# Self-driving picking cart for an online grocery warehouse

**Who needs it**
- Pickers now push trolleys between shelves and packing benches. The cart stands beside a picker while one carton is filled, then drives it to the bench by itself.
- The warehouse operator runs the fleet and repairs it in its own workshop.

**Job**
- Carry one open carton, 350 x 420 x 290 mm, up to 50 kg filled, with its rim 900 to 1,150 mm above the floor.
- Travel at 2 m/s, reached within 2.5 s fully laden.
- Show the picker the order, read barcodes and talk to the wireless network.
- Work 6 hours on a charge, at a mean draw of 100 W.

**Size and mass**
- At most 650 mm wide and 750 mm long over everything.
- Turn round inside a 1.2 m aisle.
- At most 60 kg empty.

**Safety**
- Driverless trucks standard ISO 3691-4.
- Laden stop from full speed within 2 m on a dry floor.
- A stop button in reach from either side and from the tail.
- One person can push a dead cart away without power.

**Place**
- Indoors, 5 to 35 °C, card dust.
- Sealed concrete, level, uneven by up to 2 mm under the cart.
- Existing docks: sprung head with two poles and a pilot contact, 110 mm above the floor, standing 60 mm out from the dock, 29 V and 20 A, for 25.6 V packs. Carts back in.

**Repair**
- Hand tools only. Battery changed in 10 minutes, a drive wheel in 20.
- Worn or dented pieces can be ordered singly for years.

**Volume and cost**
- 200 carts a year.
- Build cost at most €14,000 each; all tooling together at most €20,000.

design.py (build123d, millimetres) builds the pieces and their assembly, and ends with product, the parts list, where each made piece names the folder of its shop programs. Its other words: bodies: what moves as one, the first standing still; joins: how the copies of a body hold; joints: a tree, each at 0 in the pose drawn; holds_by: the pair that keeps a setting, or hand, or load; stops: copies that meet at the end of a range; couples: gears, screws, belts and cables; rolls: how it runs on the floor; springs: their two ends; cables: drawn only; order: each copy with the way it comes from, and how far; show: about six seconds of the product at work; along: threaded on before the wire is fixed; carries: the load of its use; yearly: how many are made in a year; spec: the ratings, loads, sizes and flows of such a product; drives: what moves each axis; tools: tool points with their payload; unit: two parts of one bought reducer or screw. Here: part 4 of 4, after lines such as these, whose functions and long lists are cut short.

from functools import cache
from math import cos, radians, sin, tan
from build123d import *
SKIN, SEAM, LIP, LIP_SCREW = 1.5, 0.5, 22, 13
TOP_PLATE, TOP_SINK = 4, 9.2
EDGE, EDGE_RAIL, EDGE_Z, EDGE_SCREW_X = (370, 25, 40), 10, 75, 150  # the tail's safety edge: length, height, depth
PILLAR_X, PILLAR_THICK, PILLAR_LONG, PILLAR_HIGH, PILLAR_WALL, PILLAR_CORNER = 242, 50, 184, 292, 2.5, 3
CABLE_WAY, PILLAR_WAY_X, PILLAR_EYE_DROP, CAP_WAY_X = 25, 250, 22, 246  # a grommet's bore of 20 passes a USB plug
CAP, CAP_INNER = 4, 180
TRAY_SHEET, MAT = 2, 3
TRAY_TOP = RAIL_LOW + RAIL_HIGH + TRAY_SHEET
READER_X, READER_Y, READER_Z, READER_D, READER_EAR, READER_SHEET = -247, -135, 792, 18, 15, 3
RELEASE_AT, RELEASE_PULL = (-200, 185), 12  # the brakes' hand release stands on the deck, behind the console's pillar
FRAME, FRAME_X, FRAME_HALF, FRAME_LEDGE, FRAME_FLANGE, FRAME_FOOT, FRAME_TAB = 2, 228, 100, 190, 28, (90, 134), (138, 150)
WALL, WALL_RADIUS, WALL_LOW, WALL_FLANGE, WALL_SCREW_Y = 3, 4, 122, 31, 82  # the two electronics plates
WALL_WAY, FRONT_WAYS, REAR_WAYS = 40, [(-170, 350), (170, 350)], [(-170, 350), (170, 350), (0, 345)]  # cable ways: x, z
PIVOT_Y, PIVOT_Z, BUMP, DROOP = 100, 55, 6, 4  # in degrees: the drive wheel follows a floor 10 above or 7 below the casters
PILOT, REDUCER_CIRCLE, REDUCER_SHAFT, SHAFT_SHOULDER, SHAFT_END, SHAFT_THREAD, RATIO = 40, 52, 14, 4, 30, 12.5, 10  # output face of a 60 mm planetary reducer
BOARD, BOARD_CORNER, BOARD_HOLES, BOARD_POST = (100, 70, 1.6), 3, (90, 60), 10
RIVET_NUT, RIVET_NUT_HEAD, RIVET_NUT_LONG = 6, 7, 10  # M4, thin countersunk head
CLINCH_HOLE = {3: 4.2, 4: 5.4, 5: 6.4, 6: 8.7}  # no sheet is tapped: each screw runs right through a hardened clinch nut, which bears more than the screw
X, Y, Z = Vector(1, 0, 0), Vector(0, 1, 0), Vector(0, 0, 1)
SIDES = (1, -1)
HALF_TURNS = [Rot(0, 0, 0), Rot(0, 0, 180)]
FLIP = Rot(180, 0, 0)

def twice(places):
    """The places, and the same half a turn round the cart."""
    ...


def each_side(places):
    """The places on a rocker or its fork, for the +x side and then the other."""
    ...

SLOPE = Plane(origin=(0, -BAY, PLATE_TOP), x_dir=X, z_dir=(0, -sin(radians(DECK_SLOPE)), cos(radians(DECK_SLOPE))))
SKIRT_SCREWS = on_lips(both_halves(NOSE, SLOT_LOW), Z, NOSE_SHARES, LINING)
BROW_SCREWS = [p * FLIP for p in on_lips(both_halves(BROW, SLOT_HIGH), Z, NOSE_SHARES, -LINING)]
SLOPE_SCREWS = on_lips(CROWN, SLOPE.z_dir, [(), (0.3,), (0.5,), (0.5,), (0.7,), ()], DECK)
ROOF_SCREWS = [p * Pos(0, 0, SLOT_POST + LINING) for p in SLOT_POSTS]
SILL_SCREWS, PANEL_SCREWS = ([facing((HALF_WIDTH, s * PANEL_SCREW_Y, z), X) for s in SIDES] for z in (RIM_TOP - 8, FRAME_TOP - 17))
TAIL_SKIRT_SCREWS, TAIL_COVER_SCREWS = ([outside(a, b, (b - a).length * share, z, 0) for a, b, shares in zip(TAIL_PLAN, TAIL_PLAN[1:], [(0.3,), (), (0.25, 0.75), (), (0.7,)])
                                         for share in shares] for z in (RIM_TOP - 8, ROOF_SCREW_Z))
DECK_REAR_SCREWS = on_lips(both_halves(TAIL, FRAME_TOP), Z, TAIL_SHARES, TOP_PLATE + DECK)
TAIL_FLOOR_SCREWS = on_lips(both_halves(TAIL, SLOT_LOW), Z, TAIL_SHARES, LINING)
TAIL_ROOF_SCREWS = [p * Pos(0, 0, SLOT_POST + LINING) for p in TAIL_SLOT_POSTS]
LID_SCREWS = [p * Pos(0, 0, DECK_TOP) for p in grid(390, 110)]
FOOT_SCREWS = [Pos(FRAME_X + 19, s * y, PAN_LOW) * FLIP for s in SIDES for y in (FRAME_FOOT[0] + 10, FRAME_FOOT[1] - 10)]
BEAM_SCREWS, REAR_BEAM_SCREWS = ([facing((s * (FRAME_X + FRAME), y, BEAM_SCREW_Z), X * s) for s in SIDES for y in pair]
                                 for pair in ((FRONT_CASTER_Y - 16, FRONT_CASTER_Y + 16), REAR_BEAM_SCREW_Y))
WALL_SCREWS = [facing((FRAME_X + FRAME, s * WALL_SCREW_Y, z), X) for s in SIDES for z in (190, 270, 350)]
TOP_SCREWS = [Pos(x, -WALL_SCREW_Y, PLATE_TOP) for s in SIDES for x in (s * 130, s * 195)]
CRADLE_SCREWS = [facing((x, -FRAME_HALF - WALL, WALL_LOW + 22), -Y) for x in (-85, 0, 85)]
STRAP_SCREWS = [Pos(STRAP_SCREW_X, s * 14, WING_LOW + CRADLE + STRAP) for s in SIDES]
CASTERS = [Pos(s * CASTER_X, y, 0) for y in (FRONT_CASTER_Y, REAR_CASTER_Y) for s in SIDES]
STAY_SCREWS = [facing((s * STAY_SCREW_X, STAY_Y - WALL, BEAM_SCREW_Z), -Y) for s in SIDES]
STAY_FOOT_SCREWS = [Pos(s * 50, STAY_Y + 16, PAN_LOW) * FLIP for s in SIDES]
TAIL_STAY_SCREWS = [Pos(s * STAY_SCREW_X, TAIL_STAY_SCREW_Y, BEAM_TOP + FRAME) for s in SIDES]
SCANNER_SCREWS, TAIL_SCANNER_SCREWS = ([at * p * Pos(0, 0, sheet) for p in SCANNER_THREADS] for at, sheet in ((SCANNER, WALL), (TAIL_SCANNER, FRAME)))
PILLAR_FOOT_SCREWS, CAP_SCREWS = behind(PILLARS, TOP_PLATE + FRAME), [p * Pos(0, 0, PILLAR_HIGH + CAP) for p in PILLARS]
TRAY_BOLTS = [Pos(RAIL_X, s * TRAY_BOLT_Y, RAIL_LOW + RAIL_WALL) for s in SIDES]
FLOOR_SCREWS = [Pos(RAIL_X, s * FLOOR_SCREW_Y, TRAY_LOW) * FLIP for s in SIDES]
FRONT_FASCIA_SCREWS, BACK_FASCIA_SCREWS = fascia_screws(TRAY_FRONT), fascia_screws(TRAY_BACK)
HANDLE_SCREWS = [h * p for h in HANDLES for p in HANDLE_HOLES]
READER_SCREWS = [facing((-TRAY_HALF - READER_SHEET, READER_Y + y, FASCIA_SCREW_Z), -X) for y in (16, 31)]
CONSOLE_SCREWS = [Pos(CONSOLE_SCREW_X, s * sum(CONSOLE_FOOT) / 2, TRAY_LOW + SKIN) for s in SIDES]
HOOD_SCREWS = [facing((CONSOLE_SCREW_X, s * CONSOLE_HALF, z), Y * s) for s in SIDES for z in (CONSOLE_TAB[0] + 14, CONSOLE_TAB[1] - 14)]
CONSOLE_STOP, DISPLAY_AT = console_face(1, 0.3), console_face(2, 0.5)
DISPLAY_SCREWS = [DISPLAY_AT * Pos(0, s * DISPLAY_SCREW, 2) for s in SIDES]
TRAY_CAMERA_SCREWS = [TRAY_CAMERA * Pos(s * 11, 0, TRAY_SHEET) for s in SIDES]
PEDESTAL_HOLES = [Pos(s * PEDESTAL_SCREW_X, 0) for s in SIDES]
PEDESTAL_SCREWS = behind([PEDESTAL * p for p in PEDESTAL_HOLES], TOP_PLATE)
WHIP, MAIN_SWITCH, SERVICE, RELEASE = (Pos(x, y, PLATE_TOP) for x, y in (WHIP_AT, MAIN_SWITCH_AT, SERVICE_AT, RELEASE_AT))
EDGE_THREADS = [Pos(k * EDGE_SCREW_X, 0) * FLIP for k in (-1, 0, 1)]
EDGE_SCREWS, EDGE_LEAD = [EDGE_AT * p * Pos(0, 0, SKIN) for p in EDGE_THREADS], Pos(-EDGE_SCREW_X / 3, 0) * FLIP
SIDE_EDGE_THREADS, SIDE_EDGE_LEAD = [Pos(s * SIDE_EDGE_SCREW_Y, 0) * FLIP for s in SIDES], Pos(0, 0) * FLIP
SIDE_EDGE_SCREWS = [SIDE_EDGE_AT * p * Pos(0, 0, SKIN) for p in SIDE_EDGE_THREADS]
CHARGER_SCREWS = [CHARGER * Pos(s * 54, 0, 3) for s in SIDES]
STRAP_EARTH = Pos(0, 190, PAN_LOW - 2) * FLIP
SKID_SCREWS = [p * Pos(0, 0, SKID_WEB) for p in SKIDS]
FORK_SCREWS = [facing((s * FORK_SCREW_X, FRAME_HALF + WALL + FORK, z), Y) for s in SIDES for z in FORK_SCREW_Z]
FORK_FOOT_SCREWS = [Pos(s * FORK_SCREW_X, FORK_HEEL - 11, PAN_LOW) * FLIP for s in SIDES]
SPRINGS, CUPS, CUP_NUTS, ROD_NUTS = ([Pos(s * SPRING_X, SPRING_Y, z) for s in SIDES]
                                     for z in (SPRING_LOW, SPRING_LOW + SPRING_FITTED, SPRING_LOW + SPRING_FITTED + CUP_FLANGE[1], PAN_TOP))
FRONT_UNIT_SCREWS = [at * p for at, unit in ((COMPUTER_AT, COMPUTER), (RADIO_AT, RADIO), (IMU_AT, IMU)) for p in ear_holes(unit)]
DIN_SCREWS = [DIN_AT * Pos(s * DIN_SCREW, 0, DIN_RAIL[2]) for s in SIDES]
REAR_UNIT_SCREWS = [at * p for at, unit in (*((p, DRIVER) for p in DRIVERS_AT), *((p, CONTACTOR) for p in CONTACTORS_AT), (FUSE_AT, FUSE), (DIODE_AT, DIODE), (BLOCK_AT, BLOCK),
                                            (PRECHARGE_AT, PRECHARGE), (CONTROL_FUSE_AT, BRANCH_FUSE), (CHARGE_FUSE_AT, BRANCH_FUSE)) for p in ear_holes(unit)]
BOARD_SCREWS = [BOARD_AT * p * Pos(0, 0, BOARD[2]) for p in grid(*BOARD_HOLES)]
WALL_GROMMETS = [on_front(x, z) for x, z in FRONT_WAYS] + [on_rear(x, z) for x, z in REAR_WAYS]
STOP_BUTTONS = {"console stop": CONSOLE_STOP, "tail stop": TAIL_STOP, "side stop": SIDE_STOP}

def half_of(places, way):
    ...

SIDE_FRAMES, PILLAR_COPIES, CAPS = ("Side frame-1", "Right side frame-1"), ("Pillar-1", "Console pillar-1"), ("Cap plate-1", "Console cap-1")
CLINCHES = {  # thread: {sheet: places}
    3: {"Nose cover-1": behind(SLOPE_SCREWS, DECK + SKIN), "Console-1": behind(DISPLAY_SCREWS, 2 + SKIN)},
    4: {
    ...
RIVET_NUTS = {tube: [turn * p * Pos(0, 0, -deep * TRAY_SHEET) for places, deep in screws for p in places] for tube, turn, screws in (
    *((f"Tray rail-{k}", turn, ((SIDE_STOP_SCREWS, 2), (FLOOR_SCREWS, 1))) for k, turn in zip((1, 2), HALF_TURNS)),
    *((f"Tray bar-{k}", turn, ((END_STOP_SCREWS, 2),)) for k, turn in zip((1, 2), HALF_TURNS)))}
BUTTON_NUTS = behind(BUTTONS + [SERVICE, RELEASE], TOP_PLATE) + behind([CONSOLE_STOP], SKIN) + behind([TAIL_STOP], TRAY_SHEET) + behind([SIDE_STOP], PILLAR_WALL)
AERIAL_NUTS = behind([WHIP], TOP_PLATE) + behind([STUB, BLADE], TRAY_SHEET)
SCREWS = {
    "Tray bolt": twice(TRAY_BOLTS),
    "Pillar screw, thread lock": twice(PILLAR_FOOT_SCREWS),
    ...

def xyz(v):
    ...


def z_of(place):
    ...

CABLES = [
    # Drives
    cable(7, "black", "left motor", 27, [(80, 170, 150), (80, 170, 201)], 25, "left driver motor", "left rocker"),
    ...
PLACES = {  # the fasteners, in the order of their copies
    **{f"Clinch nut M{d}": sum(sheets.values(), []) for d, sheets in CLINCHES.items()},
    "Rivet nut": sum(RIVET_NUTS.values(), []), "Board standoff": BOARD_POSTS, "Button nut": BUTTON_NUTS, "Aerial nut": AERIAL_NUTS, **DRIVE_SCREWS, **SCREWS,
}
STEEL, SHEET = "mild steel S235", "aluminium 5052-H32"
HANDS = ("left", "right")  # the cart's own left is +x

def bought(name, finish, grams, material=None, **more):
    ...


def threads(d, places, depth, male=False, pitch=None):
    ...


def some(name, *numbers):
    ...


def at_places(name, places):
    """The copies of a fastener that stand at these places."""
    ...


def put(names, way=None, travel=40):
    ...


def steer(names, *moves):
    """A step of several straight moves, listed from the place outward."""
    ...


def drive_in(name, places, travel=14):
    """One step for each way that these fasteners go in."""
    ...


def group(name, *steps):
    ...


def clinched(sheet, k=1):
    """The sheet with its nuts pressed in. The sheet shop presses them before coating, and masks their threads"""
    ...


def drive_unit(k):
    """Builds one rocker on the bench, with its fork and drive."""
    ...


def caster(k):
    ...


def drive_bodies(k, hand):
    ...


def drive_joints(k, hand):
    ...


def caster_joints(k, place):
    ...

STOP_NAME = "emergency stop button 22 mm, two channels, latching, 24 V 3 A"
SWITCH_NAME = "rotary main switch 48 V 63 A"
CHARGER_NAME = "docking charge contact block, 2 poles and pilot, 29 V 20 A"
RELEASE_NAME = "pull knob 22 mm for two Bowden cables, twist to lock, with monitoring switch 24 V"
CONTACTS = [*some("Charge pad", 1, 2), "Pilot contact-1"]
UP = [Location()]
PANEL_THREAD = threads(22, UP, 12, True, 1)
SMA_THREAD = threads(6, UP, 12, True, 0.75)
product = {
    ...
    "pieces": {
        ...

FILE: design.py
        "Safety edge": bought("pressure-sensitive safety edge 370 x 25 x 40 on its rail, 8.2 kohm, 24 V", "black rubber", 230, threads=threads(4, EDGE_THREADS, EDGE_RAIL - 1)),
        "Side edge": bought("pressure-sensitive safety edge 200 x 25 x 40 on its rail, pass-through with four-core lead, 24 V", "black rubber", 125, threads=threads(4, SIDE_EDGE_THREADS, EDGE_RAIL - 1)),
        "Brake release": bought(RELEASE_NAME, "black plastic", 60, threads=PANEL_THREAD), "Brake release knob": bought(RELEASE_NAME, "black plastic", 20),
        "Main switch": bought(SWITCH_NAME, "black plastic", 120, threads=threads(22, [Pos(0, 0, 7)], 7 + TOP_PLATE, True, 1)),
        "Main switch knob": bought(SWITCH_NAME, "black plastic", 20, threads=threads(22, [Pos(0, 0, 8)], 8, False, 1)),
        "Push button": bought("push button 22 mm, 24 V 3 A", "#3a3d40 plastic", 22, threads=PANEL_THREAD),
        "Service socket": bought("Ethernet panel socket 22 mm with cap", "black plastic", 25, threads=PANEL_THREAD),
        "Stop button": bought(STOP_NAME, "black plastic", 20, threads=threads(22, UP, 9, True, 1)), "Stop button head": bought(STOP_NAME, "#d2321e plastic", 8),
        "Whip aerial": bought("whip aerial 2.4 GHz, SMA bulkhead", "black plastic", 10, threads=SMA_THREAD),
        "Stub aerial": bought("stub aerial 2.4 GHz, SMA bulkhead", "white plastic", 8, threads=SMA_THREAD),
        "Blade aerial": bought("blade aerial 5 GHz, SMA bulkhead", "#3f4642 plastic", 16, threads=SMA_THREAD),
        "Deck camera": bought("USB camera 5 V 1 W", "black plastic", 40, threads=threads(3, [p * FLIP for p in PEDESTAL_HOLES], 10)),
        "Tray camera": bought("USB depth camera 5 V 2 W", "black plastic", 45, threads=threads(3, [Pos(s * 11, 0) for s in SIDES], 7)),
        "Display": bought("USB bar display 5 inch, 5 V 2 W, with reader port", "#3d4a66 plastic", 110),
        "Barcode reader": bought("barcode reader M18, USB, 5 V 1 W", "#c9cbc4 plastic", 35, threads=threads(READER_D, UP, 12, True, 1)),
        "Light bar": bought("LED light bar 5 V 1.5 W, 200 x 6 window", "#8d917f plastic", 18),
        "Charge block": bought(CHARGER_NAME, "black plastic", 70), "Charge pad": bought(CHARGER_NAME, "brass", 14), "Pilot contact": bought(CHARGER_NAME, "brass", 1),
        "Plate grommet": bought(f"rubber grommet for a {WALL_WAY} hole in {WALL} sheet", "black rubber", 5, "rubber"),
        **{f"{name} grommet": bought(f"rubber grommet for a {CABLE_WAY} hole in {sheet} sheet", "black rubber", 2, "rubber")
           for name, sheet in (("Pillar", PILLAR_WALL), ("Tray", TRAY_SHEET), ("Console", SKIN), ("Frame", FRAME), ("Cap", CAP))},
        "Cable clip": bought("self-adhesive cable clip", "black plastic", 1, "PA6"),
        "Tube plug": bought("ribbed plug for 50 x 25 box section", "black plastic", 5, "LDPE"),

        **{f"Clinch nut M{d}": {"bought": f"CLINCH M{d}"} for d in CLINCH_HOLE},
        "Board standoff": {"bought": f"STANDOFF M3x{BOARD_POST}"},
        "Rivet nut": bought("rivet nut M4, thin countersunk head, knurled", "zinc steel", 1.2, STEEL, threads=threads(4, UP, RIVET_NUT_LONG)),
        "Button nut": bought("panel nut M22 x 1", "zinc steel", 4, threads=threads(22, [Pos(0, 0, 3)], 3, False, 1)),
        "Aerial nut": bought("SMA bulkhead nut", "brass", 0.6, threads=threads(6, [Pos(0, 0, 3)], 3, False, 0.75)),
        "Reader nut": bought("panel nut M18 x 1", "zinc steel", 4, threads=threads(READER_D, [Pos(0, 0, 3)], 3, False, 1)),
        **{name: {"bought": size} for name, size in {
            "Tray bolt": "ISO4762 M6x25", "Pillar screw, thread lock": "ISO4762 M8x30", "Motor screw, thread lock": "ISO4762 M5x16", "Reducer screw, thread lock": "ISO4762 M5x16",
            "Wheel screw, thread lock": "ISO4762 M5x12", "Caster screw, thread lock": "ISO7380 M6x12", "Frame screw, thread lock": "ISO7380 M5x8",
            "Top plate screw": "ISO10642 M4x12", "Unit screw": "ISO7380 M4x8", "Bright cover screw": "ISO7380 M4x8", "Handle screw": "ISO7380 M4x12",
            "Tray floor screw": "ISO7380 M4x12", "Small screw": "ISO7380 M3x6", "Pedestal screw": "ISO4762 M3x35"}.items()},
        **{name: {"bought": size, "finish": "blackened steel"} for name, size in {
            "Cap screw, thread lock": "ISO7380 M8x20", "Black cover screw": "ISO7380 M4x8", "Sill screw": "ISO7380 M4x10", "Lid screw": "ISO7380 M4x10",
            "Deck screw": "ISO7380 M4x12", "Carton stop screw": "ISO7380 M4x12", "Nose deck screw": "ISO7380 M3x8"}.items()},
    },
    "bodies": {
        "chassis": ["Bottom pan-1"], **drive_bodies(1, "left"), **drive_bodies(2, "right"),
        **{f"caster {part} {k}": [f"Caster {part}-{k}"] for k in range(1, 5) for part in ("fork", "wheel")},
        **{name: [f"Stop button head-{k}"] for k, name in enumerate(STOP_BUTTONS, 1)}, "brake release": ["Brake release knob-1"],
    },
    "joins": [
        *[[nut, sheet, "press"] for d, nuts in CLINCHES.items() for sheet, places in nuts.items() for nut in at_places(f"Clinch nut M{d}", places)],
        *[[nut, tube, "crimp"] for tube, places in RIVET_NUTS.items() for nut in at_places("Rivet nut", places)],
        *[[post, "Front plate-1", "press"] for post in some("Board standoff", 1, 2, 3, 4)],
        *[[f"{piece}-{k}", f"Rocker arm-{k}", "weld"] for k in (1, 2) for piece in ("Pivot tube", "Spring seat")],  # MAG fillets of 4: round the tube on both faces of the arm, over and under the seat
        *[join for k in range(1, 5) for join in ([f"Pivot bush-{k}", f"Pivot tube-{(k + 1) // 2}", "press"], [f"Pillar spring pin-{k}", PILLAR_COPIES[k > 2], "press"],
                                                 [f"Buffer-{k}", "Bottom pan-1" if k % 2 else "Battery cradle-1", "glue"])],
        *[join for k, frame in enumerate(SIDE_FRAMES, 1) for join in ([f"Light bar-{k}", "Fascia-1", "glue"], [f"Frame grommet-{k}", frame, "snap"],
                                                                      [f"Battery pad-{k}", "Battery cradle-1", "glue"], [f"Battery cushion-{k}", "Battery strap-1", "glue"])],
        *[[contact, "Charge block-1", "press"] for contact in CONTACTS],  # they come set in the block
        *[[f"Tray bar-{b}", f"Tray rail-{r}", "weld"] for b in (1, 2, 3) for r in (1, 2)],  # TIG fillets on the upright faces
        *[[f"Plate grommet-{k}", "Front plate-1" if k <= len(FRONT_WAYS) else "Rear plate-1", "snap"] for k in range(1, len(WALL_GROMMETS) + 1)],
        *[[f"{unit}-1", "Mounting rail-1", "snap"] for unit in ("Safety controller", "Fused terminals", "Computer converter", "Logic converter")],
        *[[clip, "Tray floor-1", "glue"] for clip in some("Cable clip", 1, 2, 3)], *[[clip, "Battery cradle-1", "glue"] for clip in some("Cable clip", 4, 5)],
        *[[f"Tube plug-{k}", f"Tray rail-{(k + 1) // 2}", "press"] for k in range(1, 5)],
        ["Tray grommet-1", "Tray floor-1", "snap"], ["Console grommet-1", "Console back-1", "snap"], ["Cap grommet-1", "Console cap-1", "snap"],
        ["Pillar grommet-1", "Pillar-1", "snap"], ["Battery nest-1", "Battery cradle-1", "glue"],
        ["Tray mat-1", "Tray pan-1", "glue"], ["Carton-1", "Tray mat-1", "rests"],
    ],
    "joints": [
        *drive_joints(1, "left"), *drive_joints(2, "right"), *[joint for k, place in enumerate(CASTERS, 1) for joint in caster_joints(k, place)],
        # A stop button's own spring keeps it out, and its own latch keeps it in; the twist that frees it is left out
        *[{"name": name, "type": "slide", "on": "chassis", "moves": name, "at": xyz(place.position), "axis": xyz(-z_of(place)), "range": [0, 4], "holds_by": [f"Stop button head-{k}", f"Stop button-{k}"]}
          for k, (name, place) in enumerate(STOP_BUTTONS.items(), 1)],
        {"name": "brake release", "type": "slide", "on": "chassis", "moves": "brake release", "at": xyz(RELEASE.position), "axis": [0, 0, 1], "range": [0, RELEASE_PULL],
         "holds_by": ["Brake release knob-1", "Brake release-1"]},  # its own bayonet keeps it out; the twist is left out
    ],

    "stops": [{"joint": f"{hand} suspension", "at": angle, "between": [f"Rocker arm-{k}", f"Buffer-{2 * k - low}"]} for k, hand in enumerate(HANDS, 1) for low, angle in enumerate((BUMP, -DROOP))],
    "springs": [{"copy": f"Drive spring-{k}", "from": [f"{hand} rocker", xyz(SPRINGS[k - 1].position)], "to": ["chassis", xyz(CUPS[k - 1].position)]} for k, hand in enumerate(HANDS, 1)],
    "couples": [{"follows": f"{hand} rotor", "drive": f"{hand} wheel", "ratio": RATIO, "between": [f"Reducer input-{k}", f"Reducer output-{k}"], "unit": True} for k, hand in enumerate(HANDS, 1)],
    "drives": [{"joint": f"{hand} wheel", "by": [f"Motor case-{k}", f"Motor rotor-{k}"], "rated": 5.7, "peak": 15, "speed": 1800, "brake": True} for k, hand in enumerate(HANDS, 1)],
    "rolls": {"along": [0, -1, 0], "wheels": [["left wheel", "Tyre-1"], ["right wheel", "Tyre-2"], *[[f"caster wheel {k}", f"Caster wheel-{k}"] for k in range(1, 5)]]},
    "tools": [{"on": "Tray mat-1", "at": [0, 0, TRAY_TOP + MAT], "payload_kg": 50}],
    "carries": [{"on": ["Tray mat-1"], "newtons": 490}],
    # Rails:
    #   battery 25.6 V, 40 A fuse -> main switch -> distribution block; 6 mm2 leads
    #   motor rail 25.6 V, 2 x 10 A, 2 x 28 A for a second: two contactors in series -> block -> both servo drivers; twisted pairs of 4 mm2
    #     the first contactor closes, the precharge relay fills the drivers through 10 ohm (2.9 A at most) for half a second, and then the second closes
    #   control rail 25.6 V, ahead of the contactors: block -> 7.5 A fuse -> 2 x 1 mm2 -> 5 A fused terminals -> safety controller (and through it both scanners) and both converters
    #   12 V, 5 A converter -> computer, radio; the computer's USB ports give 5 V to display, reader and both cameras
    #   5 V, 3 A converter -> motion board -> inertial sensor, light bars, buzzer
    #   charging 29 V, 20 A: tail contacts -> diode, which keeps them dead off the dock -> 25 A fuse -> the battery's side of the main switch; leads of 4 mm2
    #     the pilot contact closes last and opens first, and the dock gives current only while it is closed; the dock's sprung head reaches over the safety edge
    # Loads and inputs:
    #   each motor and its brake: its driver's phase and brake outputs, by the motor cable; encoder and Halls: the driver's feedback input, by the encoder cable
    #   each driver: stop, two-channel torque-off and the control rail for its logic and its brake from its own output of the safety controller, by its own stop cable;
    #     brake release from the third deck button, by its own lead
    #   CAN: motion board -> left driver -> link cable, which carries nothing else -> right driver -> the battery's fuel gauge
    #   with no power, the knob on the deck pulls both brakes off by Bowden cables; its switch holds the torque off while it is out
    #   three stop buttons, reset button, safety edges, both scanners' outputs and the contactors' mirror contacts: safety controller, which works both coils and the precharge relay
    #     the three edges make one loop in the controller's plug: it runs through both side edges and ends in the tail's 8.2 kohm
    #   each wheel's speed and direction: from its driver's encoder output to the safety controller, which picks the scanners' fields and tells the computer by Ethernet
    #   start button and inertial sensor: motion board, which talks to the computer by RS-232; both scanners' data, radio and service socket: Ethernet; there is no fan
    # Starting and stopping:
    #   the motors stop the cart at 1.5 m/s2 under the safety controller's watch; then torque goes off and the brakes fall. A stop button or an edge drops the contactors too
    #   from 2 m/s it takes 0.4 m to respond and 1.35 m to stop, or 1.7 m skidding on a damp floor of grip 0.3. The field reaches 2.6 m beyond the nose:
    #     those 2.1 m, a tenth more for wear, 0.1 for the scanner and 0.15 for a foot. It stays set for 2 s after a trip, since wheels that have stopped may be sliding
    #   the nose scanner sees 122 degrees to each side and the tail scanner 116; the fans cross 190 out from each side panel, so nothing comes near the cart unseen
    #   reversing, and the tail's speed in a turn on the spot, are held to 0.2 m/s: 65 to stop at a grip of 0.3, inside fields that reach 0.35 m beyond tail and flanks
    #   for the last 0.4 m into the dock the tail's field leaves out the dock, and the cart creeps at 0.05 m/s: 12 to stop, of the edge's 28 of travel, within which nothing rigid stands
    # The cables are laid as their units go in, and the tray's are pulled through the pillars before the cap plates go on; order leaves them out
    "cables": CABLES,
    "order": [
        *clinched("Bottom pan"), put("Antistatic strap-1", -Z), put(some("Skid", 1, 2, 3, 4), -Z), *drive_in("Frame screw, thread lock", [STRAP_EARTH] + SKID_SCREWS),
        put(some("Buffer", 1, 3), Z), put(some("Spring rod", 1, 2), -Z, 120), put(some("Rod nut, thread lock", 1, 2), Z, 115),
        drive_unit(1), put("@drive 1", Z, 120), drive_unit(2), put("@drive 2", Z, 120), *drive_in("Frame screw, thread lock", each_side(FORK_FOOT_SCREWS)),
        # With the rockers hanging on their lower buffers the nuts start on free springs; they are run down to 175 N on a scale under each wheel.
        put(some("Drive spring", 1, 2), Z, 85), put(some("Spring cup", 1, 2), Z, 30), put(some("Preload nut", 1, 2), Z, 20),
        *[step for k, (s, turn, frame) in enumerate(zip(SIDES, HALF_TURNS, ("Side frame", "Right side frame")), 1) for step in (
            group(f"side {k}", *clinched(frame), put(f"Frame grommet-{k}", Z, 10)), steer(f"@side {k}", Z * 40, X * 90 * s),
            *drive_in("Frame screw, thread lock", [turn * p for p in FOOT_SCREWS]))],
        group("cradle", *clinched("Battery cradle"), put([*some("Battery pad", 1, 2), "Battery nest-1"], Z, 70), put([*some("Buffer", 2, 4), *some("Cable clip", 4, 5)], -Z)),
        group("signal side", *clinched("Front plate"), put(some("Board standoff", 1, 2, 3, 4), Y, 15), put(some("Plate grommet", 1, 2), -Y, 10),
              put(["Computer-1", "Radio-1", "Inertial sensor-1", "Mounting rail-1", "Motion board-1"], -Y),
              *drive_in("Unit screw", FRONT_UNIT_SCREWS + DIN_SCREWS, 70), *drive_in("Small screw", BOARD_SCREWS),
              put(["Safety controller-1", "Fused terminals-1", "Computer converter-1", "Logic converter-1"], -Y), put("@cradle", Y), *drive_in("Frame screw, thread lock", CRADLE_SCREWS)),
        put("@signal side", Z, 290),
        group("power side", *clinched("Rear plate"), put(some("Plate grommet", 3, 4, 5), Y, 10),
              put([*some("Servo driver", 1, 2), *some("Contactor", 1, 2), "Precharge relay-1", "Fuse holder-1", "Control fuse-1", "Charge fuse-1", "Charge diode-1", "Distribution block-1"], Y),
              *drive_in("Unit screw", REAR_UNIT_SCREWS, 70)),
        put("@power side", Z, 290), *drive_in("Frame screw, thread lock", twice(WALL_SCREWS) + half_of(twice(CRADLE_SCREWS), Y) + each_side(FORK_SCREWS)),
        group("beam", *clinched("Cross beam")), put("@beam", -Y, 180), *drive_in("Frame screw, thread lock", BEAM_SCREWS), *caster(1), *caster(2),
        group("scanner", *clinched("Scanner bracket"), put("Laser scanner-1", Z), *drive_in("Unit screw", SCANNER_SCREWS)), steer("@scanner", Z * 40, Y * -120),
        *drive_in("Frame screw, thread lock", STAY_FOOT_SCREWS), *drive_in("Unit screw", STAY_SCREWS),
        group("rear beam", *clinched("Rear beam")), put("@rear beam", Y, 130), *drive_in("Frame screw, thread lock", REAR_BEAM_SCREWS), *caster(3), *caster(4),
        group("tail scanner", put("Tail scanner bracket-1"), put("Laser scanner-2", Z), *drive_in("Unit screw", TAIL_SCANNER_SCREWS)), put("@tail scanner", Y, 100),
        *drive_in("Unit screw", TAIL_STAY_SCREWS),
        # The skirt's two leads are plugged in from above, before the slot's floor closes it.
        group("tail skirt", *clinched("Tail skirt"), put(["Charge block-1", *CONTACTS], Y), put("Safety edge-1", Y), *drive_in("Unit screw", CHARGER_SCREWS + EDGE_SCREWS)),
        put("@tail skirt", Y, 200), *drive_in("Bright cover screw", TAIL_SKIRT_SCREWS),
        group("tail floor", *clinched("Tail slot floor")), steer("@tail floor", Z * 5, Y * 200), *drive_in("Black cover screw", TAIL_FLOOR_SCREWS), put(some("Slot post", 5, 6, 7, 8), Z, 14),
        group("tail roof", *clinched("Tail slot roof")), steer("@tail roof", Z * 10, Y * 200), *drive_in("Black cover screw", TAIL_ROOF_SCREWS),
        group("top", *clinched("Top plate"), put([*some("Push button", 1, 2, 3), "Service socket-1", "Whip aerial-1", "Camera pedestal-1"], Z, 45), put("Deck camera-1", Z),
              put(["Brake release-1", "Brake release knob-1"], Z, 55), *drive_in("Pedestal screw", PEDESTAL_SCREWS, 45), *drive_in("Button nut", BUTTON_NUTS[:5], 50), *drive_in("Aerial nut", AERIAL_NUTS[:1]),
              put("Main switch-1", -Z), put("Main switch knob-1", Z)),
        put("@top", Z, 70), *drive_in("Top plate screw", twice(TOP_SCREWS)),
        group("pillar", put("Pillar-1"), put(some("Pillar spring pin", 1, 2), -Z, 15), put(["Stop button-3", "Stop button head-3"], X),
              steer(at_places("Button nut", BUTTON_NUTS[7:]), X * -22, Z * 60), put("Pillar grommet-1", -X, 10)),
        group("console pillar", put("Console pillar-1"), put(some("Pillar spring pin", 3, 4), -Z, 15)),
        put("@pillar", Z), put("@console pillar", Z), *drive_in("Pillar screw, thread lock", twice(PILLAR_FOOT_SCREWS), 35), put("Deck-1", Z, 120),
        put(some("Floor post", 1, 2), Z), put("Slot floor-1", -Y, 240), put(some("Slot post", 1, 2, 3, 4), Z, 14),
        group("skirt", *clinched("Skirt")), put("@skirt", -Y, 240), *drive_in("Black cover screw", SKIRT_SCREWS),
        group("nose", *clinched("Nose cover"), put("Slot roof-1", -Z), *drive_in("Black cover screw", BROW_SCREWS)), put("@nose", -Y, 240), *drive_in("Black cover screw", ROOF_SCREWS, 220),
        put("Nose deck-1", SLOPE.z_dir), *drive_in("Nose deck screw", SLOPE_SCREWS),
        put("Sill-1", X), put("Sill-2", -X),
        *[step for k, (s, turn) in enumerate(zip(SIDES, HALF_TURNS), 1) for step in (
            group(f"panel {k}", put(f"Side panel-{k}"), put(f"Side edge-{k}", X * s), *drive_in("Unit screw", [turn * p for p in SIDE_EDGE_SCREWS])), put(f"@panel {k}", X * s))],
        *drive_in("Black cover screw", twice(PANEL_SCREWS)), *drive_in("Sill screw", twice(SILL_SCREWS)),
        group("tail", *clinched("Tail cover")), put("@tail", Y, 200), *drive_in("Bright cover screw", TAIL_COVER_SCREWS), *drive_in("Deck screw", DECK_REAR_SCREWS),
        group("console cap", *clinched("Console cap"), put("Cap grommet-1", Z, 10)), put("@console cap", Z), group("cap", *clinched("Cap plate")), put("@cap", Z),
        *drive_in("Cap screw, thread lock", twice(CAP_SCREWS), 25),
        group("console back", *clinched("Console back"), put("Console grommet-1", X, 10)), put("@console back", Z), *drive_in("Unit screw", CONSOLE_SCREWS, 110),
        group("console", *clinched("Console"), put(["Stop button-1", "Stop button head-1"], z_of(CONSOLE_STOP)),
              *drive_in("Button nut", BUTTON_NUTS[5:6], 60), put("Display-1", z_of(DISPLAY_AT)), *drive_in("Small screw", DISPLAY_SCREWS)),
        put("@console", Z, 110), *drive_in("Bright cover screw", HOOD_SCREWS),
        group("tray frame", put("Tray rail-1"), put(some("Tray bar", 1, 2, 3), -X), put("Tray rail-2", -X), *drive_in("Rivet nut", PLACES["Rivet nut"]),
              put(some("Tube plug", 1, 4), Y, 15), put(some("Tube plug", 2, 3), -Y, 15),
              put("Tray floor-1", -Z), *drive_in("Tray floor screw", twice(FLOOR_SCREWS)),
              put("Tray grommet-1", Z, 10), put(["Tray camera-1", *some("Cable clip", 1, 2, 3)], -Z), *drive_in("Small screw", TRAY_CAMERA_SCREWS)),
        put("@tray frame", Z, 140), *drive_in("Tray bolt", twice(TRAY_BOLTS), 80),
        group("tray top", *clinched("Tray pan"), put(["Stub aerial-1", "Blade aerial-1"], Z), *drive_in("Aerial nut", AERIAL_NUTS[1:]),
              put(["Stop button-2", "Stop button head-2"], Z), *drive_in("Button nut", BUTTON_NUTS[6:7], 25),
              put("Handle-1", X), put("Handle-2", -X), *drive_in("Handle screw", HANDLE_SCREWS),
              put("Reader bracket-1", -X), *drive_in("Bright cover screw", READER_SCREWS), put("Barcode reader-1", -Y), put("Reader nut-1", Y, 20)),
        put("@tray top", Z, 100), put(some("Carton stop", 1, 2, 3, 4), Z), *drive_in("Carton stop screw", SCREWS["Carton stop screw"]),
        group("fascia", put("Fascia-1"), put(some("Light bar", 1, 2), Y, 60)), put("@fascia", -Y, 60), put("Back fascia-1", Y, 60),
        *drive_in("Bright cover screw", FRONT_FASCIA_SCREWS + BACK_FASCIA_SCREWS), put("Tray mat-1", Z),
        # The battery goes in last, under the tray and down through the hatch, and is changed the same way.
        steer("Battery-1", Z * 300, Y * -420), group("strap", put("Battery strap-1"), put(some("Battery cushion", 1, 2), -Z, 140)), steer("@strap", Z * 280, Y * -380),
        *drive_in("Frame screw, thread lock", twice(STRAP_SCREWS), 280), steer("Battery lid-1", Z * 20, Y * -330), *drive_in("Lid screw", LID_SCREWS),
        put("Carton-1", Z, 120),
    ],
    "show": [
        {"move": {"roll": 900}, "seconds": 2.4},
        {"light": True, "seconds": 1},
        {"move": {f"swivel {k}": 180 for k in range(1, 5)}, "seconds": 0.6},
        {"move": {"roll": 600}, "seconds": 2.2},
    ],
    "spec": {"grams": 50000, "volts": 25.6, "watts": 100, "run_hours": 6},
}
